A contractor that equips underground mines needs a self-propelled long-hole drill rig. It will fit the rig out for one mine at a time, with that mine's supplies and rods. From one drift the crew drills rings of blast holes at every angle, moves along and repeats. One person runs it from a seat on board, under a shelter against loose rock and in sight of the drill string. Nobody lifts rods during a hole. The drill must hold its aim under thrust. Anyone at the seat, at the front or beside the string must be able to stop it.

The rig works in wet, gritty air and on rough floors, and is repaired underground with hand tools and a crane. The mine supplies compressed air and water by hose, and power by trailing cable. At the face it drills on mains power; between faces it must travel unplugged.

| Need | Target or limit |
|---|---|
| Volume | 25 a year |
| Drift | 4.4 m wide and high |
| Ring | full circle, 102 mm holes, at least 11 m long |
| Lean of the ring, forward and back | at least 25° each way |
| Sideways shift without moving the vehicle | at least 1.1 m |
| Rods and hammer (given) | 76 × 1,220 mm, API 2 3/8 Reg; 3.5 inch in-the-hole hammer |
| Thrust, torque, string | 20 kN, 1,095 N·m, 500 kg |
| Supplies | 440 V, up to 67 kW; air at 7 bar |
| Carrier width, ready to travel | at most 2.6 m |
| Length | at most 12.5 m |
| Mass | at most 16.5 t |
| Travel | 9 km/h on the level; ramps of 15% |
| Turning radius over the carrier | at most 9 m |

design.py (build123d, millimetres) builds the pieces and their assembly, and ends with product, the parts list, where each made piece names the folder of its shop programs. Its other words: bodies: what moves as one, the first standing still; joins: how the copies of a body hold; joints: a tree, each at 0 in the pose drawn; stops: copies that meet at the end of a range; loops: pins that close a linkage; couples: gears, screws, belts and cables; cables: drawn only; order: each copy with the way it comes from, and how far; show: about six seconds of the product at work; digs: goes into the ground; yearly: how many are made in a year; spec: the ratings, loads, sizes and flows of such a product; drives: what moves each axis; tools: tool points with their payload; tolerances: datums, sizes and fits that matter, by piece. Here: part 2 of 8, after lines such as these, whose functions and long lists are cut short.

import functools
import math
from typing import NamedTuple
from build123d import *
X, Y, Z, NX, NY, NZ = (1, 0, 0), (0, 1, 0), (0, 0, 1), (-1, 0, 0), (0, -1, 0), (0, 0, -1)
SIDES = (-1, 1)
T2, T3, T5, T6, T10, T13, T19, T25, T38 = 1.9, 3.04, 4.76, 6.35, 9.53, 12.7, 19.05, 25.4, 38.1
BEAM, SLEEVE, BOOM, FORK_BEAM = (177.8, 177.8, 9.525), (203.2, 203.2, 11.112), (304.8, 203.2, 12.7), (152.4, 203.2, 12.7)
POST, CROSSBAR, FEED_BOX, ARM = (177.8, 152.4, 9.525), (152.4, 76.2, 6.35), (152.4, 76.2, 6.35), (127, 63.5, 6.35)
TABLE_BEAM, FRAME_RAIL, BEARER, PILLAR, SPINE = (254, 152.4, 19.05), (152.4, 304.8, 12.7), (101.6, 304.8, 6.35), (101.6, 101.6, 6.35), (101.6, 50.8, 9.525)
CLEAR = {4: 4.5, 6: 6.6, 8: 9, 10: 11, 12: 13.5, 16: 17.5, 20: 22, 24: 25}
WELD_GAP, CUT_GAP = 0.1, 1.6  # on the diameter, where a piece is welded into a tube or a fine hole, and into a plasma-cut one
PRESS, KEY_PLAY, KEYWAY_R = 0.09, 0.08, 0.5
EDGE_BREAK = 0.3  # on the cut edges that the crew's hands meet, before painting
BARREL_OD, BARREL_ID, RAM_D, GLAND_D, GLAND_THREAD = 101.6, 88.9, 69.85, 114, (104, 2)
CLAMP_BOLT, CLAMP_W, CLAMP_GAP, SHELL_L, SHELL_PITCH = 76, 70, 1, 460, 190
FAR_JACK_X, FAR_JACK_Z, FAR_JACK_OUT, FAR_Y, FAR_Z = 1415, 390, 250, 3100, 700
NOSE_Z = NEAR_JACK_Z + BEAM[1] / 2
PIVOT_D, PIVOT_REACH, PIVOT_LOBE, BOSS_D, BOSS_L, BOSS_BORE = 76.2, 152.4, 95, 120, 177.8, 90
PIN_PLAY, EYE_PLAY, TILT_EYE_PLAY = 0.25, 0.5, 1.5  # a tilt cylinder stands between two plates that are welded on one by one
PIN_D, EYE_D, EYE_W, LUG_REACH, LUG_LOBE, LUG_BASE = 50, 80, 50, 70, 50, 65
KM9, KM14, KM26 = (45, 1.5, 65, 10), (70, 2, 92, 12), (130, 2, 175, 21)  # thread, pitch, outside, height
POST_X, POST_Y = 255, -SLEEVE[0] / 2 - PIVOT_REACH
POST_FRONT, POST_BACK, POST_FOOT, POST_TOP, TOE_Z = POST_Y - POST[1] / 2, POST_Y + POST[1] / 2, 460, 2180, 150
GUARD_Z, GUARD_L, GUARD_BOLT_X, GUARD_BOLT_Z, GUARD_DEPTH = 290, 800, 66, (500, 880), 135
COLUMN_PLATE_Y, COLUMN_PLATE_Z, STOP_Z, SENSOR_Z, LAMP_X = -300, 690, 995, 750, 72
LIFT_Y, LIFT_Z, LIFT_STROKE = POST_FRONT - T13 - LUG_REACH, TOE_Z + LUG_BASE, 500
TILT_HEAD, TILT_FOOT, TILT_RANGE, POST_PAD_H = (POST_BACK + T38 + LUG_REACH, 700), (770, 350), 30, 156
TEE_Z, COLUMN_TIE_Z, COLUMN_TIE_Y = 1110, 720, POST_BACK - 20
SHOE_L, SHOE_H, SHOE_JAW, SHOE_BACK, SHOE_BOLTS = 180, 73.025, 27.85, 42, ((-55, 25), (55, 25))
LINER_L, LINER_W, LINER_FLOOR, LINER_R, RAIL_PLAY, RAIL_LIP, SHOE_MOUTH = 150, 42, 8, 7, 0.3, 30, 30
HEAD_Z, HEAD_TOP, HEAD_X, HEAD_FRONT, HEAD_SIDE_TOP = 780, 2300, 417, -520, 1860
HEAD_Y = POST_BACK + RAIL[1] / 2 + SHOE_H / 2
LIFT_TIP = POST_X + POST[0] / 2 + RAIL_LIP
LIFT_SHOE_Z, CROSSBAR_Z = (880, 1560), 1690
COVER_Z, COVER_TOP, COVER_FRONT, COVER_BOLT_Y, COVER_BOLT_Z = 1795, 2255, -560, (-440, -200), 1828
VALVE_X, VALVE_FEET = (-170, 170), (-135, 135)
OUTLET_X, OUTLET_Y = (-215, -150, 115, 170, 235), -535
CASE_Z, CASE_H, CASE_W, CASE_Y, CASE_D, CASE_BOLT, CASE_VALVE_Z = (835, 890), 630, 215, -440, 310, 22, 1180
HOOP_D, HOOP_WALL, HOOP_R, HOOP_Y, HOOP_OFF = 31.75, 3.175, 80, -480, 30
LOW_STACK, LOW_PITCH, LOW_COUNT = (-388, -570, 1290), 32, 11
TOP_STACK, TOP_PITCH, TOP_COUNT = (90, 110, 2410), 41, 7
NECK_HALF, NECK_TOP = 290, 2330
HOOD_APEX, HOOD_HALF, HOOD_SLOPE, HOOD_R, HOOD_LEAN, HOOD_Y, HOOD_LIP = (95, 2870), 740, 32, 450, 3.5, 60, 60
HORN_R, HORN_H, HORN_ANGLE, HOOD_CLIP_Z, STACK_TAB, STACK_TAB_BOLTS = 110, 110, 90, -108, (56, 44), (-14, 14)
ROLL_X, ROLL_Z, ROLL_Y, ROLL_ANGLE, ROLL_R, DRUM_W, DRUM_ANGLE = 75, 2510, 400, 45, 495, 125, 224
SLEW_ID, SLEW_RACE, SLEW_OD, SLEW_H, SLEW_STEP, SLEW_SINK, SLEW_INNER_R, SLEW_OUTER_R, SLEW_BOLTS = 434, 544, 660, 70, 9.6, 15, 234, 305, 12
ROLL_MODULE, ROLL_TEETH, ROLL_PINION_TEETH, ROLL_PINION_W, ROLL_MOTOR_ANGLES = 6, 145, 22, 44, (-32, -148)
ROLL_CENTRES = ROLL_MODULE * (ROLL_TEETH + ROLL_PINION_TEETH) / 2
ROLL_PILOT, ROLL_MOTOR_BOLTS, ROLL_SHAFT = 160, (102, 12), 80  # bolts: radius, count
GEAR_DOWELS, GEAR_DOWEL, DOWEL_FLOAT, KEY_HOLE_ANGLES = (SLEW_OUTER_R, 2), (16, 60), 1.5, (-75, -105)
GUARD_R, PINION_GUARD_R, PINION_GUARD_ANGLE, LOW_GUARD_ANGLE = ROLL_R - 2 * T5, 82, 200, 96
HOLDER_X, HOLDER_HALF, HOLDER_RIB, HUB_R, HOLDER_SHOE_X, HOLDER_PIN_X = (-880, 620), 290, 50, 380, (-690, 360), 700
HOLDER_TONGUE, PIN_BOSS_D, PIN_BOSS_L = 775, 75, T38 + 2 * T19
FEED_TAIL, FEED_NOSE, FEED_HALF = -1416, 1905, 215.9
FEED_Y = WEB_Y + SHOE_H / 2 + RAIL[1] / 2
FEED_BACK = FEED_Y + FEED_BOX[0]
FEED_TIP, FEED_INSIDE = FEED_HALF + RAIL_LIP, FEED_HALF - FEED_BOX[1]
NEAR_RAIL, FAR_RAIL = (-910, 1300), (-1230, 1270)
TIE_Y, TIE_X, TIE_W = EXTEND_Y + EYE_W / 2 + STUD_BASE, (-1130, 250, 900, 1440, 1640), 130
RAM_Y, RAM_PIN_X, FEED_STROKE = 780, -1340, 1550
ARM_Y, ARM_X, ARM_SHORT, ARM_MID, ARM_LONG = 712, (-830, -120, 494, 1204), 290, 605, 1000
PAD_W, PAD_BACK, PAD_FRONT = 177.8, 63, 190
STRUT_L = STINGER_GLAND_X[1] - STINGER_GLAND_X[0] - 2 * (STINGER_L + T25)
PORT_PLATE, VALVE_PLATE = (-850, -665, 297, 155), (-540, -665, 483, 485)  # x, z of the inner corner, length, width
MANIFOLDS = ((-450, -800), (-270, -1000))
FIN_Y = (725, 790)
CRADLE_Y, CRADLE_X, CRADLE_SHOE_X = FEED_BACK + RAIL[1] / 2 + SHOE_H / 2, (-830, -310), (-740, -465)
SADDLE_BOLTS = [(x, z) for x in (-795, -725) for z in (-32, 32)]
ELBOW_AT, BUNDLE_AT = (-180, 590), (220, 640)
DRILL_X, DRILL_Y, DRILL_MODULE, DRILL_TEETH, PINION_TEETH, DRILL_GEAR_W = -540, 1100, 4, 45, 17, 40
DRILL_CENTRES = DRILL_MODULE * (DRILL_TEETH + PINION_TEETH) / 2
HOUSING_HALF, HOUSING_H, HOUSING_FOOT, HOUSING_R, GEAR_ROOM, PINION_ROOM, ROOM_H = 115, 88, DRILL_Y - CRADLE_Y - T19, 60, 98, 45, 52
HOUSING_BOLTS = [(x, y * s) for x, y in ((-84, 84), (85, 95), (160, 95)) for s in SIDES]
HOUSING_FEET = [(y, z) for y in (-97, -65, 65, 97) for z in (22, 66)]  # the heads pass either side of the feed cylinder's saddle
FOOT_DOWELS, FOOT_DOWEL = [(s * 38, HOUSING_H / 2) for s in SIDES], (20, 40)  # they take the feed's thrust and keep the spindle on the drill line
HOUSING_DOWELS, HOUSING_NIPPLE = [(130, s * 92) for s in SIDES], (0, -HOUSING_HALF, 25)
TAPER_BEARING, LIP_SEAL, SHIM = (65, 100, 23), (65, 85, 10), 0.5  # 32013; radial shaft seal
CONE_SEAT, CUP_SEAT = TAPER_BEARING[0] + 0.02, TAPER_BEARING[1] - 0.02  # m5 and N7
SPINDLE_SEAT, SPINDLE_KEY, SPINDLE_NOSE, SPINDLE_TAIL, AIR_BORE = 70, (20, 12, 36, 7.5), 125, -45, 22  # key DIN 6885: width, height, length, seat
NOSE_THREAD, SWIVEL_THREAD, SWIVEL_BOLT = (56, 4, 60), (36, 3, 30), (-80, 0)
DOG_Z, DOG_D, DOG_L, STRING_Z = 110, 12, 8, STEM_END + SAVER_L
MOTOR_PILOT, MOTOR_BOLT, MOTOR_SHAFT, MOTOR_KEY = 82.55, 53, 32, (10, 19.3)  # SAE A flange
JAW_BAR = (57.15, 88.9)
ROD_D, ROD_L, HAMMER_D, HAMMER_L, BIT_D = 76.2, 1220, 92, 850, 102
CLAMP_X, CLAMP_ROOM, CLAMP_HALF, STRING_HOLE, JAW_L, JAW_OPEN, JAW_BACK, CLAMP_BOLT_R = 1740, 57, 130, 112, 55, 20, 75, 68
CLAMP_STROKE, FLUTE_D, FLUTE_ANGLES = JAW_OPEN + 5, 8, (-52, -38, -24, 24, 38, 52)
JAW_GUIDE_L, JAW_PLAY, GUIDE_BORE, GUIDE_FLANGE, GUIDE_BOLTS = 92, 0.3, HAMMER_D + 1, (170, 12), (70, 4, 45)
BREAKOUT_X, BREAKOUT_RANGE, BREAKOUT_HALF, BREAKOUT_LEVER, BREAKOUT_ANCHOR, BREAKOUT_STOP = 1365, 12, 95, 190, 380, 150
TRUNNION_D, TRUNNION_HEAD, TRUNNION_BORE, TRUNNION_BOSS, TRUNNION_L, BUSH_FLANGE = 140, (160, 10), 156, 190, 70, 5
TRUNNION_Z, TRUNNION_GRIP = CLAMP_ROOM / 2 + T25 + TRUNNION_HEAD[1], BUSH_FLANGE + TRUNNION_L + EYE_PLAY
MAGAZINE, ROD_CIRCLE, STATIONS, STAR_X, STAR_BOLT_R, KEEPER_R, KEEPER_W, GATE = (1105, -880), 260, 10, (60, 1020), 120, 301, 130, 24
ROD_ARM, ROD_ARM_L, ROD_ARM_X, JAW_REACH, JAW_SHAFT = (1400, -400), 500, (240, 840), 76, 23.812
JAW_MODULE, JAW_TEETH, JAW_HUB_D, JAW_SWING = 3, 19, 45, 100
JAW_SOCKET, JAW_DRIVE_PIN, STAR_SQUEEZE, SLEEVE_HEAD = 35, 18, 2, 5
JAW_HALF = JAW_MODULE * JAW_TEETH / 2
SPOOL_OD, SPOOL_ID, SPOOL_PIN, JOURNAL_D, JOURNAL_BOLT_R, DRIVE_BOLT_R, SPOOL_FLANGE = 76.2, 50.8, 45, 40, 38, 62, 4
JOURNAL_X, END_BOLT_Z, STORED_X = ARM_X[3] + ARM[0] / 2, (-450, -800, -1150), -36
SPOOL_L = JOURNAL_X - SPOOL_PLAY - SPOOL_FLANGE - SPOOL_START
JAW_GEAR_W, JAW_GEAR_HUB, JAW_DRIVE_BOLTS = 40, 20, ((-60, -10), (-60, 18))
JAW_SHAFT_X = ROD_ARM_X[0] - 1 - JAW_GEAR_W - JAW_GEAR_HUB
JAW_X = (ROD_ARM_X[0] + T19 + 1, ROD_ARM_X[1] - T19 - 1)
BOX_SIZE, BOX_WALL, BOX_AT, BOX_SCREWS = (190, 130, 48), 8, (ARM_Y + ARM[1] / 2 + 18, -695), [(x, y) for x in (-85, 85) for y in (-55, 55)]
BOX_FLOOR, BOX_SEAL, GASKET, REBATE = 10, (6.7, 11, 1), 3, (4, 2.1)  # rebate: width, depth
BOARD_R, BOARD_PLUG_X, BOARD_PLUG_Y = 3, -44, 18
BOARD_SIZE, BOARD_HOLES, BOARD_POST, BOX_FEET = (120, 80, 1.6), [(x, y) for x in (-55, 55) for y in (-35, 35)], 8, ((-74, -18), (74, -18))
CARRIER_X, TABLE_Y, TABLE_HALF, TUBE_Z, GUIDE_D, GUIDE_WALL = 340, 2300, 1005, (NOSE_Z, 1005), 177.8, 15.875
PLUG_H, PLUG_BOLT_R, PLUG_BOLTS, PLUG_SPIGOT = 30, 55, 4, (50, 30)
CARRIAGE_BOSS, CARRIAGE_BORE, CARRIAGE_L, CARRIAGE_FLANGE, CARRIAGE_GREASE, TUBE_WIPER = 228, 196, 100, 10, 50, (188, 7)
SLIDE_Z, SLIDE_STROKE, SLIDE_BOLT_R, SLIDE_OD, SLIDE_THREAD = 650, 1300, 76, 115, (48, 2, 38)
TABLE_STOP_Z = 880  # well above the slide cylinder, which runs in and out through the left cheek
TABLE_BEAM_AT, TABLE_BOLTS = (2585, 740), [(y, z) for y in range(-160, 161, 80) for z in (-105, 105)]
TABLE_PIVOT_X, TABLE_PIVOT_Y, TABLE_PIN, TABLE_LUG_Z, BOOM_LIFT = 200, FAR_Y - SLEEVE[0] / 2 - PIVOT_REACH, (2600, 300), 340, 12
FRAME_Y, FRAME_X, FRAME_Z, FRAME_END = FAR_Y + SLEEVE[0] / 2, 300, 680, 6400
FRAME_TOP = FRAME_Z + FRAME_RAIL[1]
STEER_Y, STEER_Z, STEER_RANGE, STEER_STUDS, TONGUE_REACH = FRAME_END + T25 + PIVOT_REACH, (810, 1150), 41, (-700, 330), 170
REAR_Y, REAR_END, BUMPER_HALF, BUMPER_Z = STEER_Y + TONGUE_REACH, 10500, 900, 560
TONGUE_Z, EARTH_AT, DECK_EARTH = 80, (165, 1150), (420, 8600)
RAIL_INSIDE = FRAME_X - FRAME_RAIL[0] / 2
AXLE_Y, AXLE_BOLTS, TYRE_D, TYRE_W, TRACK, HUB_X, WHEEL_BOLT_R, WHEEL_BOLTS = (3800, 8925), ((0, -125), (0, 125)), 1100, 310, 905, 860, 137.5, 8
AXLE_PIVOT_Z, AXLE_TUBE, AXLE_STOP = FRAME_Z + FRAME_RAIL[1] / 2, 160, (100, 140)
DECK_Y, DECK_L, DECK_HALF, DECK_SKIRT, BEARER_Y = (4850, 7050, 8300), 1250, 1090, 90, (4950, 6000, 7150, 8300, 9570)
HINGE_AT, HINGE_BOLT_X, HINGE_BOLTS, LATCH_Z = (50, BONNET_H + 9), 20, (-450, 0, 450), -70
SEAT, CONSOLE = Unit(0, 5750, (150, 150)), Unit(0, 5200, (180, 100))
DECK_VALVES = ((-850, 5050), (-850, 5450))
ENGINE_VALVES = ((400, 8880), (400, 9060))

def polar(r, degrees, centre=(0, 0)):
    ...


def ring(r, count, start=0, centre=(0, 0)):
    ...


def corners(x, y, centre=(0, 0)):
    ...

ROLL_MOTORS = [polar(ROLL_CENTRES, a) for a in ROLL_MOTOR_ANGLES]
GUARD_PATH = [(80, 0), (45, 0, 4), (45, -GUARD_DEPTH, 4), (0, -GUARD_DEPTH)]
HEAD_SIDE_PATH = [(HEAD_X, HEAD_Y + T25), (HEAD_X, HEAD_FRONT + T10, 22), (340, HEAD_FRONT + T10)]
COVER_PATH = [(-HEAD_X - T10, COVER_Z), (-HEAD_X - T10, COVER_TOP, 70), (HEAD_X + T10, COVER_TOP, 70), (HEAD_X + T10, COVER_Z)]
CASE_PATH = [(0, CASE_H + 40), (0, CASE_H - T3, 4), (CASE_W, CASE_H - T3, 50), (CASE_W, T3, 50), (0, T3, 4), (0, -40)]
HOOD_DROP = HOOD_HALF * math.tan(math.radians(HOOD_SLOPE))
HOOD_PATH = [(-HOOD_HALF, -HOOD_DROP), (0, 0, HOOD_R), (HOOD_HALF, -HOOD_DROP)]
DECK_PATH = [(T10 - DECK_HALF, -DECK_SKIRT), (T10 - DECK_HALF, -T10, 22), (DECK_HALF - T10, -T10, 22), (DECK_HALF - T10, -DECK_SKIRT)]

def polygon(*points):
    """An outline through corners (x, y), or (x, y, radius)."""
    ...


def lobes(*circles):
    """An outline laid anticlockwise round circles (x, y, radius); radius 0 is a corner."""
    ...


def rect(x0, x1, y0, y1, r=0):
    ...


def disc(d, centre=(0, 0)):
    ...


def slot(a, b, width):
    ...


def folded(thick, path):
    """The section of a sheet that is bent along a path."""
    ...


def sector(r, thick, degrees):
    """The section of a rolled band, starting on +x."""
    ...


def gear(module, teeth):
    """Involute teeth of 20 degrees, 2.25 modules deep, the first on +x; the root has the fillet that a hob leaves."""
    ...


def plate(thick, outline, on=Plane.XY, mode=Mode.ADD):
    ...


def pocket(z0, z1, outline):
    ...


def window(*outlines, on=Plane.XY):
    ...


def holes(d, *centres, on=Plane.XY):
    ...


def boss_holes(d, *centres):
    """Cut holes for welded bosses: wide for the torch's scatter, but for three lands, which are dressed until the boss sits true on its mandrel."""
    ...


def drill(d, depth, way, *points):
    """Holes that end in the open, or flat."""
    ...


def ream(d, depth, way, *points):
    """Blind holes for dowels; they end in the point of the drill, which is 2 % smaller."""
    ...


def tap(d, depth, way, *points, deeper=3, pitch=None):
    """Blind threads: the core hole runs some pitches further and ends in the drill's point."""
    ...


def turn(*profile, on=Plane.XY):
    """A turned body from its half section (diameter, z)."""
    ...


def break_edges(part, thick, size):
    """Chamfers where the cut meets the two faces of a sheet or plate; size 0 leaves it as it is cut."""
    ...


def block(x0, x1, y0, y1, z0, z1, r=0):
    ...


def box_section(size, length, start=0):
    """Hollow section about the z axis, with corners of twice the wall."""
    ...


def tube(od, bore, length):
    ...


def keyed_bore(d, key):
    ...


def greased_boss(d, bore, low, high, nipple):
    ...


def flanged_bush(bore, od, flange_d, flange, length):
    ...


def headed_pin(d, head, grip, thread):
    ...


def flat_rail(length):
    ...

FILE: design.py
def make_carriage_web():
    with BuildPart() as p:
        plate(T19, rect(-BOOM[0] / 2, BOOM[0] / 2, 0, 520))
        window(slot((0, 150), (0, 330), 150))
    return p.part


def make_carriage_boss():
    return greased_boss(CARRIAGE_BOSS, CARRIAGE_BORE, 0, CARRIAGE_L, CARRIAGE_L - CARRIAGE_GREASE)


def make_carriage_bush():
    """A wiper at each end; grease goes round the outer groove and through a hole into the inner one."""
    bore, od, (seat, width), top, end, a, b = GUIDE_D + 0.5, CARRIAGE_BORE + PRESS, TUBE_WIPER, CARRIAGE_FLANGE, -CARRIAGE_L, 4 - CARRIAGE_GREASE, -4 - CARRIAGE_GREASE
    with BuildPart() as p:
        turn((seat + 1, top), (seat, top - 0.5), (seat, top - width), (bore, top - width), (bore, a), (bore + 4, a), (bore + 4, b), (bore, b), (bore, end + width), (seat, end + width),
             (seat, end + 0.5), (seat + 1, end), (od - 1.5, end), (od, end + 2), (od, b), (od - 4, b), (od - 4, a), (od, a), (od, 0), (214, 0), (214, top - 0.5), (213, top))
        drill(5, od / 2, X, (-od / 2, 0, -CARRIAGE_GREASE))
    return p.part


def make_guide_tube():
    with BuildPart() as p:
        tube(GUIDE_D, GUIDE_D - 2 * GUIDE_WALL, 2 * (TABLE_HALF - PLUG_H))
    return p.part


def make_tube_plug():
    spigot, pilot, reach = GUIDE_D - 2 * GUIDE_WALL - WELD_GAP, PLUG_SPIGOT[0] - 0.1, PLUG_SPIGOT[1]
    with BuildPart() as p:  # the pilot carries the tube in the cheek; the bolts only draw it in
        turn((22, -reach), (pilot - 3, -reach), (pilot, 1.5 - reach), (pilot, 0), (GUIDE_D - 4, 0), (GUIDE_D - 2, 1), (GUIDE_D - 2, PLUG_H - 6), (GUIDE_D - 14, PLUG_H), (spigot, PLUG_H), (spigot, PLUG_H + 9), (spigot - 2, PLUG_H + 10), (22, PLUG_H + 10))
        holes(20, *ring(PLUG_BOLT_R, PLUG_BOLTS, 45))
    return p.part


def table_cheek(cylinder_hole, edge):
    (low, high), (y, z) = TUBE_Z, (TABLE_BEAM_AT[0] - TABLE_Y, TABLE_BEAM_AT[1])
    with BuildPart() as p:
        plate(T38, lobes((0, low, 160), *((y + a, z + b, 45) for a, b in TABLE_BOLTS[-2:]), (0, high, 115)))
        holes(cylinder_hole, (0, SLIDE_Z))
        break_edges(p, T38, edge)
        holes(CLEAR[20], *(c for centre in TUBE_Z for c in ring(PLUG_BOLT_R, PLUG_BOLTS, 45, (0, centre))))
        holes(CLEAR[24], *((y + a, z + b) for a, b in TABLE_BOLTS))
        holes(PLUG_SPIGOT[0], (0, low), (0, high))
        holes(20, (0, TABLE_STOP_Z))
    return p.part


def make_left_table_cheek(edge=EDGE_BREAK):
    return table_cheek(SLIDE_OD + 15, edge)


def make_right_table_cheek(edge=EDGE_BREAK):
    return table_cheek(PIN_D, edge)


def make_table_beam():
    with BuildPart() as p:
        box_section(TABLE_BEAM, 2 * (TABLE_HALF - T38))
    return p.part


def make_table_flange():
    with BuildPart() as p:
        plate(T38, rect(-190, 190, -135, 135, 25))
        holes(24, *TABLE_BOLTS)
        holes(60, (0, 0))
    return p.part


def make_table_arm():
    """About the table's pivot."""
    y, z = TABLE_BEAM_AT[0] - TABLE_PIVOT_Y, TABLE_BEAM_AT[1] - FAR_Z
    back, under, pin = y + TABLE_BEAM[0] / 2, z - TABLE_BEAM[1] / 2, (TABLE_PIN[0] - TABLE_PIVOT_Y, TABLE_PIN[1] - FAR_Z)
    with BuildPart() as p:
        plate(T19, lobes((*pin, 55), (0, 0, PIVOT_LOBE), (back, z + 55, 0), (back, under, 0), (y - 90, under, 0)))
        boss_holes(BOSS_D, (0, 0))
        holes(PIN_D, pin)
    return p.part


# ---------------------------------------------------------------- column

def make_post():
    with BuildPart() as p:
        box_section(POST, POST_TOP - POST_FOOT)
        drill(8, POST[2] + 3, Y, *((s * GUARD_BOLT_X, -POST[1] / 2, z - POST_FOOT) for s in SIDES for z in GUARD_BOLT_Z))
    return p.part


def make_post_foot():
    half, top, toe = POST[1] / 2, POST_FOOT - NOSE_Z, TOE_Z - NOSE_Z
    with BuildPart() as p:
        plate(T19, polygon((-half, toe), (-20, toe, 20), (half, -45, 60), (half, top), (-half, top)))
        boss_holes(BOSS_D, (0, 0))
    return p.part


def make_post_pad():
    with BuildPart() as p:  # it carries the tilt lugs across to the post's side walls
        plate(T38, rect(-POST[0] / 2, POST[0] / 2, -POST_PAD_H / 2, POST_PAD_H / 2, 12))
    return p.part


def make_toe_plate():
    with BuildPart() as p:
        plate(T13, rect(-POST[0] / 2, POST[0] / 2, 0, 2 * LUG_BASE, 8))
    return p.part


def make_lift_rail():
    return flat_rail(POST_TOP - HEAD_Z)


def make_column_plate():
    half = POST_X - POST[0] / 2
    with BuildPart() as p:
        plate(T13, rect(-half, half, COLUMN_PLATE_Z, 1300))
        window(slot((-35, 1130), (35, 1130), 150))
        holes(20, (0, STOP_Z), (0, SENSOR_Z))
    return p.part


def make_column_tie():
    half = POST_X - POST[0] / 2
    with BuildPart() as p:
        plate(T13, rect(-half, half, COLUMN_TIE_Z, TEE_Z + 50))
        holes(140, (0, 870))
        holes(12, (0, TEE_Z))
    return p.part


def make_lamp_shelf():
    with BuildPart() as p:
        plate(T13, polygon((-135, 0), (-135, -110, 20), (135, -110, 20), (135, 0)))
        holes(CLEAR[12], *((s * LAMP_X, -65) for s in SIDES))
    return p.part


def make_cylinder_guard():
    with BuildPart() as p:  # two halves, welded under the reflector: the brake can't fold so deep a channel
        plate(GUARD_L, folded(T3, GUARD_PATH))
        holes(CLEAR[8], *((GUARD_BOLT_X, z - GUARD_Z) for z in GUARD_BOLT_Z), on=Plane.XZ)
    return p.part


# ---------------------------------------------------------------- head and feed roll

def make_head_plate():
    with BuildPart() as p:
        plate(T25, polygon((-HEAD_X, HEAD_Z), (HEAD_X, HEAD_Z), (HEAD_X, HEAD_TOP - 10, 60), (-250, HEAD_TOP - 10, 20), (-250, 2150, 40), (-HEAD_X, 2150, 20)))
        window(rect(-110, 110, 1350, 1640, 60), rect(-110, 110, 1950, 2150, 60))  # hose ways
        holes(16, *((s * (LIFT_TIP + RAIL_PLAY + b), z + a) for s in SIDES for z in LIFT_SHOE_Z for a, b in SHOE_BOLTS))
    return p.part


def head_side(s, case_z):
    with BuildPart() as p:
        plate(HEAD_SIDE_TOP - HEAD_Z, folded(T10, HEAD_SIDE_PATH), Plane.XY.offset(HEAD_Z))
        holes(8, *((y, COVER_BOLT_Z) for y in COVER_BOLT_Y), *case_bolts(case_z), *((CASE_Y + CASE_D / 2, CASE_VALVE_Z + a) for a in VALVE_FEET), on=Plane.YZ)
        holes(90, (CASE_Y + 50, 1420), on=Plane.YZ)  # hose way
        if s < 0:
            mirror(about=Plane.YZ, mode=Mode.REPLACE)
    return p.part


def case_bolts(case_z):
    return corners(CASE_D / 2 - 50, CASE_H / 2 + CASE_BOLT, (CASE_Y + CASE_D / 2, case_z + CASE_H / 2))


def make_left_head_side():
    return head_side(-1, CASE_Z[0])


def make_right_head_side():
    return head_side(1, CASE_Z[1])


def make_crossbar():
    with BuildPart() as p:
        box_section(CROSSBAR, 2 * HEAD_X)
    return p.part


def make_valve_shelf():
    with BuildPart() as p:
        plate(T13, rect(-325, 325, OUTLET_Y - 22, LIFT_Y + 70, 10))
        holes(24, *((x, OUTLET_Y) for x in OUTLET_X))
        holes(8, *((x + a, LIFT_Y) for x in VALVE_X for a in VALVE_FEET))
    return p.part


def make_cover_wrap(edge=EDGE_BREAK):
    with BuildPart() as p:
        plate(HEAD_Y - COVER_FRONT - 15, folded(T3, COVER_PATH))
        break_edges(p, T3, edge)
        holes(CLEAR[8], *((COVER_BOLT_Z, HEAD_Y - 15 - y) for y in COVER_BOLT_Y), on=Plane.YZ)
    return p.part


def make_cover_front():
    (left, low), (_, top, r), *_ = COVER_PATH
    with BuildPart() as p:
        plate(T3, polygon((left - T3, low, 20), (T3 - left, low, 20), (T3 - left, top + T3, r + T3), (left - T3, top + T3, r + T3)))
    return p.part


def make_case_wrap():
    with BuildPart() as p:
        plate(CASE_D, folded(T3, CASE_PATH))
        holes(CLEAR[8], *((z, y - CASE_Y) for y, z in case_bolts(0)), on=Plane.YZ)
    return p.part


def make_case_end():
    with BuildPart() as p:
        plate(T3, polygon((0, 0), (CASE_W + T3, 0, 50 + T3), (CASE_W + T3, CASE_H, 50 + T3), (0, CASE_H)))
        window(rect(12, 72, 50, 540, 28))
    return p.part


def make_guard_hoop():
    w, h, r = CASE_W + HOOP_OFF, CASE_H / 2 + HOOP_OFF, HOOP_R
    with BuildPart() as p:
        with BuildLine() as path:
            FilletPolyline((0, -h), (w, -h), (w, h), (0, h), radius=r)
        with BuildSketch(Plane.YZ):
            with Locations((-h, 0)):
                Circle(HOOP_D / 2)
                Circle(HOOP_D / 2 - HOOP_WALL, mode=Mode.SUBTRACT)
        sweep(path=path.wire())
    return p.part


def stack_plate(back, front, count, pitch, below):
    with BuildPart() as p:
        plate(T10, polygon((back, -below), (back, (count - 1) * pitch + 40, 8), (front, (count - 1) * pitch + 40, 8), (front, -below)))
        holes(24, *((0, k * pitch) for k in range(count)))
    return p.part


def make_low_stack_plate():
    return stack_plate(HEAD_FRONT - LOW_STACK[1], -30, LOW_COUNT, LOW_PITCH, 40)


def make_top_stack_plate():
    return stack_plate(35, -35, TOP_COUNT, TOP_PITCH, TOP_STACK[2] - NECK_TOP)


def make_neck_cheek():
    y = HEAD_Y + T25
    with BuildPart() as p:
        plate(T19, polygon((y, 1350), (y + 60, 1350), (ROLL_Y, 1960), (ROLL_Y, 2620), (ROLL_Y - 40, 2620), (240, NECK_TOP, 60), (y + 60, NECK_TOP), (y, HEAD_TOP - 30)))
        holes(200, (130, 2020))
    return p.part


def make_neck_deck():
    with BuildPart() as p:
        plate(T13, rect(T19 - NECK_HALF, NECK_HALF - T19, -30, 190))
    return p.part


def make_roll_plate():
    right, left = ROLL_MOTORS
    with BuildPart() as p:
        plate(T25, lobes((0, 0, ROLL_R), (*left, 135), (-NECK_HALF, -530, 30), (NECK_HALF, -530, 30), (*right, 135)))
        holes(CLEAR[20], *ring(SLEW_INNER_R, SLEW_BOLTS, 15))
        holes(ROLL_PILOT + 2, *ROLL_MOTORS)  # each motor is shifted to set its mesh
        holes(16, *(c for m in ROLL_MOTORS for c in ring(*ROLL_MOTOR_BOLTS, 0, m)))
        holes(24, (0, 0))
        holes(30, *(polar(SLEW_OUTER_R, a) for a in KEY_HOLE_ANGLES))  # the outer ring's screws are rolled past these to be tightened again
    return p.part


def guard_band(r, degrees):
    with BuildPart() as p:
        plate(DRUM_W, sector(r, T5, degrees))
    return p.part


def make_gear_guard():
    return guard_band(GUARD_R, DRUM_ANGLE)


def make_lower_gear_guard():
    return guard_band(GUARD_R, LOW_GUARD_ANGLE)


def make_pinion_guard():
    return guard_band(PINION_GUARD_R, PINION_GUARD_ANGLE)


def make_pinion_cap():
    with BuildPart() as p:
        plate(T3, disc(2 * (PINION_GUARD_R + T5)))
        holes(ROLL_MODULE * (ROLL_TEETH + 5), (-ROLL_CENTRES, 0))
    return p.part


def make_gear_shield():
    with BuildPart() as p:
        plate(T3, disc(2 * (GUARD_R + T5)))
        boss_holes(2 * HUB_R, (0, 0))
    return p.part


def make_stack_tab():
    w, h = STACK_TAB
    with BuildPart() as p:
        plate(T10, rect(-w / 2, w / 2, -h / 2, h / 2, 5))
        holes(8, *((x, 0) for x in STACK_TAB_BOLTS))
    return p.part


def make_hood_horn():
    with BuildPart() as p:  # the hose loop slides round it
        plate(HORN_H, sector(HORN_R, T6, HORN_ANGLE))
    return p.part


def make_hood():
    with BuildPart() as p:
        plate(ROLL_Y - HOOD_Y, folded(T6, HOOD_PATH))
    return p.part


def make_hood_lip():
    drop, fall = HOOD_LIP / math.cos(math.radians(HOOD_SLOPE)), HOOD_DROP / HOOD_HALF
    left, right = HOOD_HALF - 30, HOOD_HALF - 30 - HORN_R
    with BuildPart() as p:
        plate(T6, folded(HOOD_LIP + T6, [(-left, -left * fall - drop), (0, -drop, HOOD_R - HOOD_LIP), (right, -right * fall - drop)]))
        holes(8, (0, HOOD_CLIP_Z))
    return p.part


def make_ring_gear():
    with BuildPart() as p:
        plate(T38, gear(ROLL_MODULE, ROLL_TEETH))
        holes(SLEW_RACE + 6, (0, 0))
        holes(CLEAR[16], *ring(SLEW_OUTER_R, SLEW_BOLTS, 15))
        holes(GEAR_DOWEL[0], *ring(*GEAR_DOWELS))  # ground true to the hardened teeth; dowels in them centre the gear on the bearing
    return p.part


def make_holder_hub():
    with BuildPart() as p:
        plate(T19, disc(2 * HUB_R))
        holes(16, *ring(SLEW_OUTER_R, SLEW_BOLTS, 15))
        holes(8, (0, 0))
    return p.part


def holder_window():
    x, z = HOLDER_X[0] + HOLDER_RIB, HOLDER_HALF - HOLDER_RIB - 10
    return polygon((x, -z, 10), (-400, -60, 10), (-400, 60, 10), (x, z, 10))


def holder_outline(tail, margin):
    """With the tongue on which the feed hangs."""
    nose, half, tip = HOLDER_X[1] + margin, HOLDER_HALF + margin, HOLDER_TONGUE + margin
    side = [(tail, -half, 15), (nose, -half, 15), (nose, -110 - margin, 20), (tip, -65 - margin, 20)]
    return polygon(*side, *((x, -z, r) for x, z, r in side[::-1]))


def make_holder_truss():
    (tail, nose), rib = HOLDER_X, HOLDER_HALF - 40
    with BuildPart() as p:
        plate(T38, holder_outline(tail, 0))
        window(holder_window(), rect(-300, 300, -200, 200, 40), *(rect(400, nose - HOLDER_RIB, *sorted((s * 70, s * rib)), 20) for s in SIDES))
        boss_holes(PIN_BOSS_D, (HOLDER_PIN_X, 0))
        window(*(polygon((-790, s * rib, 6), (-400, s * rib, 12), (-400, s * 100, 12)) for s in SIDES))
    return p.part


def make_holder_web():
    tail = HOLDER_X[0]
    with BuildPart() as p:
        plate(T19, holder_outline(tail - 25, 8))
        window(polygon((tail + HOLDER_RIB, -120, 30), (-470, -70, 20), (-470, 70, 20), (tail + HOLDER_RIB, 215, 10)))
        holes(16, *((x + a, s * (FEED_TIP + RAIL_PLAY + b)) for s in SIDES for x in HOLDER_SHOE_X for a, b in SHOE_BOLTS))
        boss_holes(PIN_BOSS_D, (HOLDER_PIN_X, 0))
    return p.part


def make_pin_boss():
    with BuildPart() as p:  # it goes through truss and web
        turn((PIN_D + 2, 0), (PIN_BOSS_D - 2, 0), (PIN_BOSS_D, 1), (PIN_BOSS_D, PIN_BOSS_L - 1), (PIN_BOSS_D - 2, PIN_BOSS_L), (PIN_D, PIN_BOSS_L), (PIN_D, 1))
    return p.part


# ---------------------------------------------------------------- feed

def make_feed_boom():
    with BuildPart() as p:
        box_section(FEED_BOX, FEED_NOSE - FEED_TAIL)
    return p.part


def make_near_rail():
    return flat_rail(NEAR_RAIL[1] - NEAR_RAIL[0])


def make_far_rail():
    return flat_rail(FAR_RAIL[1] - FAR_RAIL[0])


def make_tail_plate():
    with BuildPart() as p:
        plate(T19, rect(FEED_Y - 10, FEED_BACK + 45, -FEED_HALF, FEED_HALF, 12))
    return p.part


def make_tail_lug():
    with BuildPart() as p:
        plate(T19, polygon((0, -FEED_INSIDE), (150, -FEED_INSIDE), (150, -90, 10), (135, 0, 200), (150, 90, 10), (150, FEED_INSIDE), (0, FEED_INSIDE)))
        holes(PIN_D, (RAM_PIN_X - FEED_TAIL, 0))
    return p.part


def make_feed_tie():
    with BuildPart() as p:
        plate(T13, rect(-TIE_W / 2, TIE_W / 2, -FEED_INSIDE, FEED_INSIDE))
    return p.part


def make_stud_tie():
    with BuildPart() as p:
        plate(T19, rect(-100, 100, -FEED_INSIDE, FEED_INSIDE))
    return p.part


def make_nose_plate():
    half = FEED_HALF + 15
    with BuildPart() as p:
        plate(T19, polygon((FEED_Y - 10, -half, 12), (DRILL_Y + 130, -half, 90), (DRILL_Y + 130, half, 90), (FEED_Y - 10, half, 12)))
        holes(GUIDE_FLANGE[0] + 6, (DRILL_Y, 0))  # the guide sleeve is changed through it
    return p.part


def feed_arm(length):
    with BuildPart() as p:
        box_section(ARM, length)
    return p.part


def make_short_arm():
    return feed_arm(ARM_SHORT)


def make_middle_arm():
    return feed_arm(ARM_MID)


def make_long_arm():
    with BuildPart() as p:
        box_section(ARM, ARM_LONG)
        holes(CLEAR[16], *((0, -FEED_HALF - z) for z in END_BOLT_Z), on=Plane.YZ)
    return p.part


def make_clamp_pad():
    with BuildPart() as p:
        plate(T13, rect(-PAD_BACK, PAD_FRONT, -PAD_W / 2, PAD_W / 2, 8))
        holes(10, *((0, s * CLAMP_BOLT) for s in SIDES))
    return p.part


def make_shell_pad():
    with BuildPart() as p:
        plate(T13, rect(-PAD_BACK, ARM_X[1] - ARM_X[0] - PAD_BACK, -PAD_W / 2, PAD_W / 2, 8))
        holes(10, *((SHELL_L / 2 - PAD_BACK + k * SHELL_PITCH, s * CLAMP_BOLT) for s in SIDES for k in (-1, 0, 1)))
    return p.part


def make_thrust_block():
    with BuildPart() as p:
        plate(T25, polygon((BARREL_OD / 2, -65), (BARREL_OD / 2, 65), (-48, 42, 15), (-48, -42, 15)))
    return p.part


def make_stinger_strut():
    with BuildPart() as p:  # two braced stingers bear on each other through it
        tube(SPOOL_OD, SPOOL_ID, STRUT_L)
    return p.part


def make_port_plate():
    length, width = PORT_PLATE[2:]
    with BuildPart() as p:
        plate(T6, rect(0, length, -width, 0, 8))
        holes(24, *((x, -22) for x in (70, 115, 160, 205, 250)), *((x, -58) for x in (70, 125, 180)))
        window(*(slot((x, -95), (x, -130), 24) for x in (90, 140, 190, 255)))
    return p.part


def make_valve_plate():
    length, width = VALVE_PLATE[2:]
    with BuildPart() as p:
        plate(T10, polygon((0, 0), (0, -width, 20), (290, -width), (length, -width - 50, 15), (length, 0)))
        window(rect(110, 200, -330, -220, 10))
        holes(8, *((x - VALVE_PLATE[0], z - VALVE_PLATE[1] + s * 30) for x, z in MANIFOLDS for s in SIDES))
    return p.part


def make_valve_rib():
    with BuildPart() as p:
        plate(T13, polygon((0, 0), (0, 20 - VALVE_PLATE[3]), (140, -330, 30), (140, -150, 30), (60, 0)))
        holes(24, (85, -255))
    return p.part


def make_fin_base():
    with BuildPart() as p:
        plate(T10, rect(-88, 135, ARM_Y + 2, FIN_Y[1] + 25, 8))
    return p.part


def make_front_fin():
    with BuildPart() as p:
        plate(T10, polygon((-25, 0), (130, 0), (135, 270, 15), (105, 270, 15), (-25, 70, 15)))
        window(slot((72, 70), (82, 135), 62))
    return p.part


def make_rear_fin():
    with BuildPart() as p:
        plate(T10, polygon((20, 0), (130, 0), (135, 340, 15), (115, 400, 8), (30, 240, 15)))
        window(slot((72, 70), (82, 135), 62), slot((78, 220), (90, 265), 44))
    return p.part


def feed_saddle(*outline):
    """A plate that stands across both feed booms and clears the feed cylinder."""
    return polygon((FEED_BACK, -FEED_HALF), (FEED_BACK + 60, -FEED_HALF), *outline, (FEED_BACK + 60, FEED_HALF), (FEED_BACK, FEED_HALF), (FEED_BACK, 70), (FEED_BACK + 30, 50, 15),
                   (FEED_BACK + 30, -50, 15), (FEED_BACK, -70))


def make_clamp_wall():
    with BuildPart() as p:
        plate(T25, feed_saddle((DRILL_Y - 90, -CLAMP_HALF), (DRILL_Y + 110, -CLAMP_HALF, 20), (DRILL_Y + 110, CLAMP_HALF, 20), (DRILL_Y - 90, CLAMP_HALF)))
        holes(STRING_HOLE, (DRILL_Y, 0))
        holes(12, *ring(*GUIDE_BOLTS, (DRILL_Y, 0)))
    return p.part


def make_jaw_guide():
    with BuildPart() as p:  # it takes the jaw's torque off the piston rod
        plate(T25, rect(-CLAMP_ROOM / 2, CLAMP_ROOM / 2, CLAMP_HALF - JAW_GUIDE_L, CLAMP_HALF))
    return p.part


def make_guide_sleeve():
    (flange, thick), spigot = GUIDE_FLANGE, STRING_HOLE - 1
    with BuildPart() as p:  # the centraliser: it leads the hammer at collaring, and is changed with its size
        turn((GUIDE_BORE + 10, -20), (spigot - 2, -20), (spigot, -19), (spigot, 0), (flange - 2, 0), (flange, 1), (flange, thick - 1), (flange - 2, thick), (spigot, thick), (spigot, 25), (spigot - 2, 26),
             (GUIDE_BORE + 6, 26), (GUIDE_BORE, 21), (GUIDE_BORE, -11))
        holes(CLEAR[12], *ring(*GUIDE_BOLTS))
    return p.part


def make_breakout_stand():
    y, z = DRILL_Y + BREAKOUT_LEVER, BREAKOUT_ANCHOR
    with BuildPart() as p:
        plate(T25, feed_saddle((DRILL_Y + 130, -CLAMP_HALF, 80), (y + 80, 100, 80), (y + 80, z + 80, 60), (y - 80, z + 80, 60), (DRILL_Y - 60, FEED_HALF, 80)))
        boss_holes(TRUNNION_BOSS, (DRILL_Y, 0))
        holes(20, (y, BREAKOUT_STOP))
    return p.part


def make_breakout_face():
    with BuildPart() as p:
        plate(T25, rect(-BREAKOUT_HALF, BREAKOUT_HALF, -CLAMP_HALF, CLAMP_HALF, 12))
        holes(STRING_HOLE, (0, 0))
    return p.part


def make_breakout_lever():
    x, z = BREAKOUT_HALF - 12, CLAMP_HALF - 12
    with BuildPart() as p:
        plate(T25, lobes((-x, -z, 12), (x, -z, 12), (BREAKOUT_LEVER, 0, 50), (x, z, 12), (-x, z, 12)))
        holes(STRING_HOLE, (0, 0))
    return p.part


def make_trunnion():
    with BuildPart() as p:  # the string goes through it
        add(headed_pin(TRUNNION_D - PIN_PLAY, TRUNNION_HEAD[0], TRUNNION_GRIP, KM26))
        holes(STRING_HOLE, (0, 0))
    return p.part


def make_trunnion_boss():
    return greased_boss(TRUNNION_BOSS, TRUNNION_BORE, -TRUNNION_L, 0, 6 - TRUNNION_L)

def make_trunnion_bush():
    return flanged_bush(TRUNNION_D, TRUNNION_BORE + PRESS, 180, BUSH_FLANGE, TRUNNION_L - 10)


def make_clamp_side():
    with BuildPart() as p:
        plate(T25, rect(-75, 75, -80, 80, 10))
        holes(60, (0, 0))
        holes(16, *ring(CLAMP_BOLT_R, 4, 45))
    return p.part


def make_clamp_jaw():
    """About the drill line, shut."""
    with BuildPart() as p:
        plate(JAW_L, rect(JAW_BACK - JAW_BAR[0], JAW_BACK, -JAW_BAR[1] / 2, JAW_BAR[1] / 2))
        holes(ROD_D, (0, 0))
        holes(FLUTE_D, *(polar(ROD_D / 2, a) for a in FLUTE_ANGLES))  # the lands between them bite
        drill(CLEAR[12], JAW_BACK, X, (0, 0, JAW_L / 2))
        drill(20, 55, X, (0, 0, JAW_L / 2))
    return p.part


# ---------------------------------------------------------------- cradle and drill head

def make_cradle():
    (tail, nose), half, (x, z), elbow = CRADLE_X, HOLDER_HALF, BUNDLE_AT, ELBOW_AT[0]
    with BuildPart() as p:
        plate(T19, polygon((tail, -half, 15), (nose, -half, 15), (nose, half, 60), (elbow + 80, z - 110, 30), (x - 40, z - 50, 30), (x + 35, z - 50, 15), (x + 35, z + 50, 15), (x - 60, z + 50, 15),
                           (x - 120, z - 10), (elbow - 50, z - 10, 20), (nose - 160, half, 40), (tail, half, 15)))
        holes(16, *((x + a, s * (FEED_TIP + RAIL_PLAY + b)) for s in SIDES for x in CRADLE_SHOE_X for a, b in SHOE_BOLTS))
        holes(CLEAR[16], *SADDLE_BOLTS, *((DRILL_X + z, y) for y, z in HOUSING_FEET))
        holes(FOOT_DOWEL[0], *((DRILL_X + z, y) for y, z in FOOT_DOWELS))
        holes(24, ELBOW_AT, BUNDLE_AT)
    return p.part


def housing_outline():
    return polygon((-HOUSING_HALF, -HOUSING_HALF, HOUSING_R), (HOUSING_FOOT, -HOUSING_HALF), (HOUSING_FOOT, HOUSING_HALF), (-HOUSING_HALF, HOUSING_HALF, HOUSING_R))


def gear_room():
    return lobes((0, 0, GEAR_ROOM), (DRILL_CENTRES, 0, PINION_ROOM))


def make_gear_housing():
    with BuildPart() as p:
        plate(HOUSING_H, housing_outline())
        pocket(0, ROOM_H, gear_room())
        pocket(0, ROOM_H + TAPER_BEARING[2], disc(CUP_SEAT))
        holes(LIP_SEAL[1], (0, 0))
        tap(12, 24, Z, *((*c, 0) for c in HOUSING_BOLTS))
        tap(16, 25, NX, *((HOUSING_FOOT, y, z) for y, z in HOUSING_FEET))
        drill(6, HOUSING_HALF - GEAR_ROOM + 3, Y, HOUSING_NIPPLE)
        ream(10, 25, Z, *((*c, 0) for c in HOUSING_DOWELS))
        ream(FOOT_DOWEL[0], 24, NX, *((HOUSING_FOOT, y, z) for y, z in FOOT_DOWELS))
    return p.part


def make_gear_cover():
    with BuildPart() as p:
        plate(T38, housing_outline())
        pocket(T38 - TAPER_BEARING[2] - SHIM, T38, disc(CUP_SEAT))
        holes(LIP_SEAL[1], (0, 0))
        holes(MOTOR_PILOT + 0.05, (DRILL_CENTRES, 0))
        holes(12, *((DRILL_CENTRES, s * MOTOR_BOLT) for s in SIDES))
        holes(CLEAR[12], *HOUSING_BOLTS)
        holes(12, SWIVEL_BOLT)
        holes(10, *HOUSING_DOWELS)
    return p.part


def make_spindle():
    d, (thread, _, pin), (inlet, _, depth), (w, _, length, seat) = CONE_SEAT, NOSE_THREAD, SWIVEL_THREAD, SPINDLE_KEY
    collar, tip = DRILL_GEAR_W + 5, SPINDLE_NOSE + pin
    with BuildPart() as p:
        turn((inlet, SPINDLE_TAIL), (d - 2, SPINDLE_TAIL), (d, SPINDLE_TAIL + 2), (d, 0.5), (SPINDLE_SEAT - 1, 0.5), (SPINDLE_SEAT + 0.04, 1.5), (SPINDLE_SEAT + 0.04, collar), (80, collar), (80, ROOM_H), (d, ROOM_H),
             (d, SPINDLE_NOSE - 2), (d - 2, SPINDLE_NOSE), (thread - 6, SPINDLE_NOSE), (thread - 6, SPINDLE_NOSE + 8), (thread, SPINDLE_NOSE + 8), (thread, tip - 3), (thread - 6, tip), (AIR_BORE, tip),
             (AIR_BORE, SPINDLE_TAIL + depth + 6), (inlet + 1, SPINDLE_TAIL + depth + 6), (inlet + 1, SPINDLE_TAIL + depth), (inlet, SPINDLE_TAIL + depth))
        plate(seat + 1, slot((0, 5 + w / 2), (0, 5 + length - w / 2), w), Plane.YZ.offset(SPINDLE_SEAT / 2 - seat), Mode.SUBTRACT)
        for s in SIDES:  # two dog screws keep the shock sub on when the spindle reverses; drilled through the sub, once it is screwed home
            drill(DOG_D, DOG_L + 0.5, (0, -s, 0), (0, s * d / 2, DOG_Z))
    return p.part


def make_spindle_gear():
    w, h, _, seat = SPINDLE_KEY
    with BuildPart() as p:
        plate(DRILL_GEAR_W, gear(DRILL_MODULE, DRILL_TEETH), Plane.XY.offset(5))
        plate(5, disc(82))
        keyed_bore(SPINDLE_SEAT, (w, SPINDLE_SEAT / 2 - seat + h + 0.5))
    return p.part


def make_drill_pinion():
    with BuildPart() as p:
        plate(DRILL_GEAR_W, gear(DRILL_MODULE, PINION_TEETH))
        keyed_bore(MOTOR_SHAFT, MOTOR_KEY)
    return p.part


# ---------------------------------------------------------------- rod magazine and rod arm

def magazine_end(y, bore, bolt_r, count, *feet):
    with BuildPart() as p:
        plate(T19, lobes((y, -FEED_HALF - ARM_LONG + 20, 0), (*MAGAZINE, KEEPER_R + 20), (*ROD_ARM, 85), (y, -330, 0)))
        holes(bore, MAGAZINE, ROD_ARM)
        holes(12, *(c for centre in (MAGAZINE, ROD_ARM) for c in ring(bolt_r, count, 45, centre)))
        holes(180, (1020, -450))
        if feet:
            holes(16, *feet)
    return p.part


def make_drive_end():
    return magazine_end(ARM_Y + ARM[1], 60, DRIVE_BOLT_R, 4)


def make_journal_end():
    return magazine_end(ARM_Y + 1, JOURNAL_D + 1, JOURNAL_BOLT_R, 2, *((ARM_Y + ARM[1] / 2, z) for z in END_BOLT_Z))


def make_rod_keeper():
    with BuildPart() as p:
        plate(KEEPER_W, sector(KEEPER_R, T6, 360 - GATE))
    return p.part


def make_rod_stop():
    with BuildPart() as p:  # the stored rods stand on it, clear of the cradle
        tube(2 * KEEPER_R - WELD_GAP, 2 * ROD_CIRCLE - ROD_D - 4, T6)
    return p.part


def make_spool():
    with BuildPart() as p:
        tube(SPOOL_OD, SPOOL_ID, SPOOL_L)
        holes(16, (0, SPOOL_PIN), on=Plane.YZ)
    return p.part


def make_spool_bush():
    return flanged_bush(JOURNAL_D + 0.1, SPOOL_ID - 0.1, 70, SPOOL_FLANGE, 40)


def make_journal():
    with BuildPart() as p:
        turn((0, 14), (98, 14), (100, 13), (100, 0), (JOURNAL_D, 0), (JOURNAL_D, -63), (JOURNAL_D - 4, -65), (0, -65))
        holes(CLEAR[12], *ring(JOURNAL_BOLT_R, 2, 45))
    return p.part


def make_star_hub():
    with BuildPart() as p:
        plate(T13, disc(2 * ROD_CIRCLE - ROD_D - 20))
        holes(SPOOL_OD + WELD_GAP, (0, 0))
        holes(12, *ring(STAR_BOLT_R, 3))
    return p.part


def make_star_wheel():
    with BuildPart() as p:
        plate(T19, disc(2 * ROD_CIRCLE + 40))
        holes(ROD_D - 1, *ring(ROD_CIRCLE, STATIONS))
        holes(110, (0, 0))
        holes(18, *ring(STAR_BOLT_R, 3))
    return p.part


def make_star_sleeve():
    length = T19 - STAR_SQUEEZE
    with BuildPart() as p:
        turn((CLEAR[12], -length), (17, -length), (17.8, 0.4 - length), (17.8, 0), (36, 0), (36, SLEEVE_HEAD), (CLEAR[12], SLEEVE_HEAD))
    return p.part


def make_gripper_arm():
    reach = ROD_ARM_L - JAW_REACH
    with BuildPart() as p:
        plate(T19, lobes((0, 0, 62), (reach, -JAW_HALF, 28), (reach, JAW_HALF, 28)))
        holes(90, polar(ROD_CIRCLE, -90 - 360 / STATIONS, (ROD_ARM_L, ROD_CIRCLE)))  # clears the next rod in the magazine
        holes(SPOOL_OD + WELD_GAP, (0, 0))
        holes(JAW_SHAFT + 0.188, *((reach, s * JAW_HALF) for s in SIDES))
        holes(10, *((reach + a, b - JAW_HALF) for a, b in JAW_DRIVE_BOLTS))
    return p.part


def make_gripper_jaw():
    """About its shaft; the rod lies at (JAW_REACH, -JAW_HALF)."""
    with BuildPart() as p:
        plate(T19, lobes((0, 0, 25), (JAW_REACH - 30, 22 - JAW_HALF, 0), (JAW_REACH + 34, 12 - JAW_HALF, 0), (JAW_REACH + 40, 26 - JAW_HALF, 6), (JAW_REACH, 32 - JAW_HALF, 25)))
        holes(ROD_D, (JAW_REACH, -JAW_HALF))
        holes(JAW_SHAFT, (0, 0))
        drill(8, 60, Y, (0, -30, T19 / 2))
    return p.part


def jaw_shaft(end, *more_pins):
    with BuildPart() as p:
        plate(end - JAW_SHAFT_X, disc(JAW_SHAFT))
        holes(8, *((0, x - JAW_SHAFT_X) for x in (JAW_SHAFT_X + JAW_GEAR_HUB / 2, *(x + T19 / 2 for x in JAW_X), *more_pins)), on=Plane.XZ)
    return p.part


def make_driving_jaw_shaft():
    return jaw_shaft(ROD_ARM_X[1] + T19 + JAW_SOCKET, ROD_ARM_X[1] + T19 + JAW_DRIVE_PIN)


def make_idle_jaw_shaft():
    return jaw_shaft(ROD_ARM_X[1] + T19 - 1)


def make_jaw_gear():
    with BuildPart() as p:
        plate(JAW_GEAR_HUB, disc(JAW_HUB_D))
        plate(JAW_GEAR_W, gear(JAW_MODULE, JAW_TEETH), Plane.XY.offset(JAW_GEAR_HUB))
        holes(JAW_SHAFT, (0, 0))
        holes(8, (0, JAW_GEAR_HUB / 2), on=Plane.YZ)
    return p.part


# ---------------------------------------------------------------- valve driver box

def box_room():
    """The room inside, with a land for a lid screw in each corner."""
    x, y, (a, b) = BOX_SIZE[0] / 2 - BOX_WALL, BOX_SIZE[1] / 2 - BOX_WALL, (BOX_SCREWS[-1][0] - 8, BOX_SCREWS[-1][1] - 8)
    quarter = [(x, b - 12, 7), (a - 12, y, 7)]
    return polygon(*quarter, *((-u, v, r) for u, v, r in quarter[::-1]), *((-u, -v, r) for u, v, r in quarter), *((u, -v, r) for u, v, r in quarter[::-1]))


def box_rim(width):
    return Face(box_room().outer_wire().offset_2d(width))


def make_driver_box():
    w, h, depth = BOX_SIZE
    with BuildPart() as p:
        block(-w / 2, w / 2, -h / 2, h / 2, 0, depth, 10)
        pocket(BOX_FLOOR, depth, box_room())
        pocket(depth - REBATE[1], depth, box_rim(REBATE[0]))
        tap(4, 10, NZ, *((*c, depth) for c in BOX_SCREWS))
        tap(3, 6, NZ, *((*c, BOX_FLOOR) for c in BOARD_HOLES))
        holes(CLEAR[6], *BOX_FEET)
        drill(16, BOX_WALL + 2, X, *((-w / 2, y, depth / 2 + 4) for y in (-BOARD_PLUG_Y, BOARD_PLUG_Y)))
    return p.part


def make_lid_gasket():
    with BuildPart() as p:
        plate(GASKET, box_rim(REBATE[0] - 0.3))
        window(box_room())
    return p.part


def make_driver_lid():
    w, h, _ = BOX_SIZE
    with BuildPart() as p:
        plate(T3, rect(-w / 2, w / 2, -h / 2, h / 2, 10))
        holes(CLEAR[4], *BOX_SCREWS)
    return p.part


def make_driver_board():
    w, h, thick = BOARD_SIZE
    with BuildPart() as p:
        plate(thick, rect(-w / 2, w / 2, -h / 2, h / 2, BOARD_R))
        holes(3.2, *BOARD_HOLES)
    return p.part


def make_box_arm():
    with BuildPart() as p:
        box_section(ARM, ARM_MID)
        drill(6, ARM[2] + 2, X, *((-ARM[0] / 2, 0, -FEED_HALF - BOX_AT[1] - a) for a, _ in BOX_FEET))
    return p.part


# ---------------------------------------------------------------- carrier

def make_front_rail():
    with BuildPart() as p:
        box_section(FRAME_RAIL, FRAME_END - FRAME_Y - T25)
    return p.part


def make_rear_rail():
    with BuildPart() as p:
        box_section(FRAME_RAIL, REAR_END - REAR_Y - T25)
    return p.part


def make_front_plate():
    with BuildPart() as p:
        plate(T25, polygon((-330, 260, 30), (330, 260, 30), (400, 600), (400, FRAME_TOP + 15, 20), (-400, FRAME_TOP + 15, 20), (-400, 600)))
        window(slot((-80, 890), (80, 890), 110))
    return p.part


def make_frame_gusset():
    with BuildPart() as p:
        plate(T25, polygon((0, 280), (80, 280), (360, FRAME_Z + 20), (360, FRAME_TOP - 25), (0, FRAME_TOP - 25)))
    return p.part


def make_hinge_plate():
    with BuildPart() as p:
        plate(T25, polygon((-390, FRAME_Z - 15, 15), (390, FRAME_Z - 15, 15), (390, FRAME_TOP + 20, 20), (240, 1290, 15), (-240, 1290, 15), (-390, FRAME_TOP + 20, 20)))
        holes(8, EARTH_AT)
    return p.part


def make_hinge_gusset():
    with BuildPart() as p:
        plate(T19, polygon((0, FRAME_Z + 5), (420, FRAME_Z + 5), (420, FRAME_TOP - 25), (270, FRAME_TOP), (170, 1280), (0, 1280)))
    return p.part


def make_hinge_shelf():
    with BuildPart() as p:
        plate(T19, rect(T19 - RAIL_INSIDE, RAIL_INSIDE - T19, -80, 80))
    return p.part


def make_hinge_tongue():
    with BuildPart() as p:
        plate(T25, lobes((TONGUE_REACH, -120, 0), (TONGUE_REACH, 120, 0), (0, 0, PIVOT_LOBE)))
        boss_holes(BOSS_D, (0, 0))
    return p.part


def make_axle_pad():
    with BuildPart() as p:
        plate(T25, rect(-90, 90, -170, 170, 15))
        holes(24, *AXLE_BOLTS)
    return p.part


def make_axle_hanger():
    with BuildPart() as p:
        plate(T25, rect(-RAIL_INSIDE, RAIL_INSIDE, -87, 125))
        holes(PIVOT_D, (0, 0))
    return p.part


def make_axle_stop():
    with BuildPart() as p:
        plate(T6, rect(-AXLE_STOP[0] / 2, AXLE_STOP[0] / 2, -AXLE_STOP[1] / 2, AXLE_STOP[1] / 2, 8))
    return p.part


def make_bumper(edge=EDGE_BREAK):
    with BuildPart() as p:
        plate(T38, polygon((-BUMPER_HALF + 150, BUMPER_Z, 40), (BUMPER_HALF - 150, BUMPER_Z, 40), (BUMPER_HALF, FRAME_Z, 40), (BUMPER_HALF, FRAME_TOP + 10, 40), (-BUMPER_HALF, FRAME_TOP + 10, 40), (-BUMPER_HALF, FRAME_Z, 40)))
        holes(70, *((s * 480, FRAME_Z - 30) for s in SIDES))  # towing eyes
        break_edges(p, T38, edge)
    return p.part


def make_bearer():
    with BuildPart() as p:
        box_section(BEARER, 2 * DECK_HALF - 80)
    return p.part


def deck(edge, y, *units, bonnet=True, earth=None):
    with BuildPart() as p:
        plate(DECK_L, folded(T10, DECK_PATH))
        break_edges(p, T10, edge)
        holes(CLEAR[16], *((a, y + DECK_L - b) for u in units for a, b in corners(*u.feet, u)), on=Plane.XZ)
        if earth:
            holes(8, (earth[0], y + DECK_L - earth[1]), *((a, y + DECK_L - b + s * 30) for a, b in ENGINE_VALVES for s in SIDES), on=Plane.XZ)
        if bonnet:
            holes(8, (LATCH_Z, DECK_L / 2), on=Plane.YZ)
        else:
            holes(8, *((a, y + DECK_L - b - foot) for a, b in DECK_VALVES for foot in VALVE_FEET), on=Plane.XZ)
    return p.part


def make_driver_deck(edge=EDGE_BREAK):
    return deck(edge, DECK_Y[0], SEAT, CONSOLE, bonnet=False)
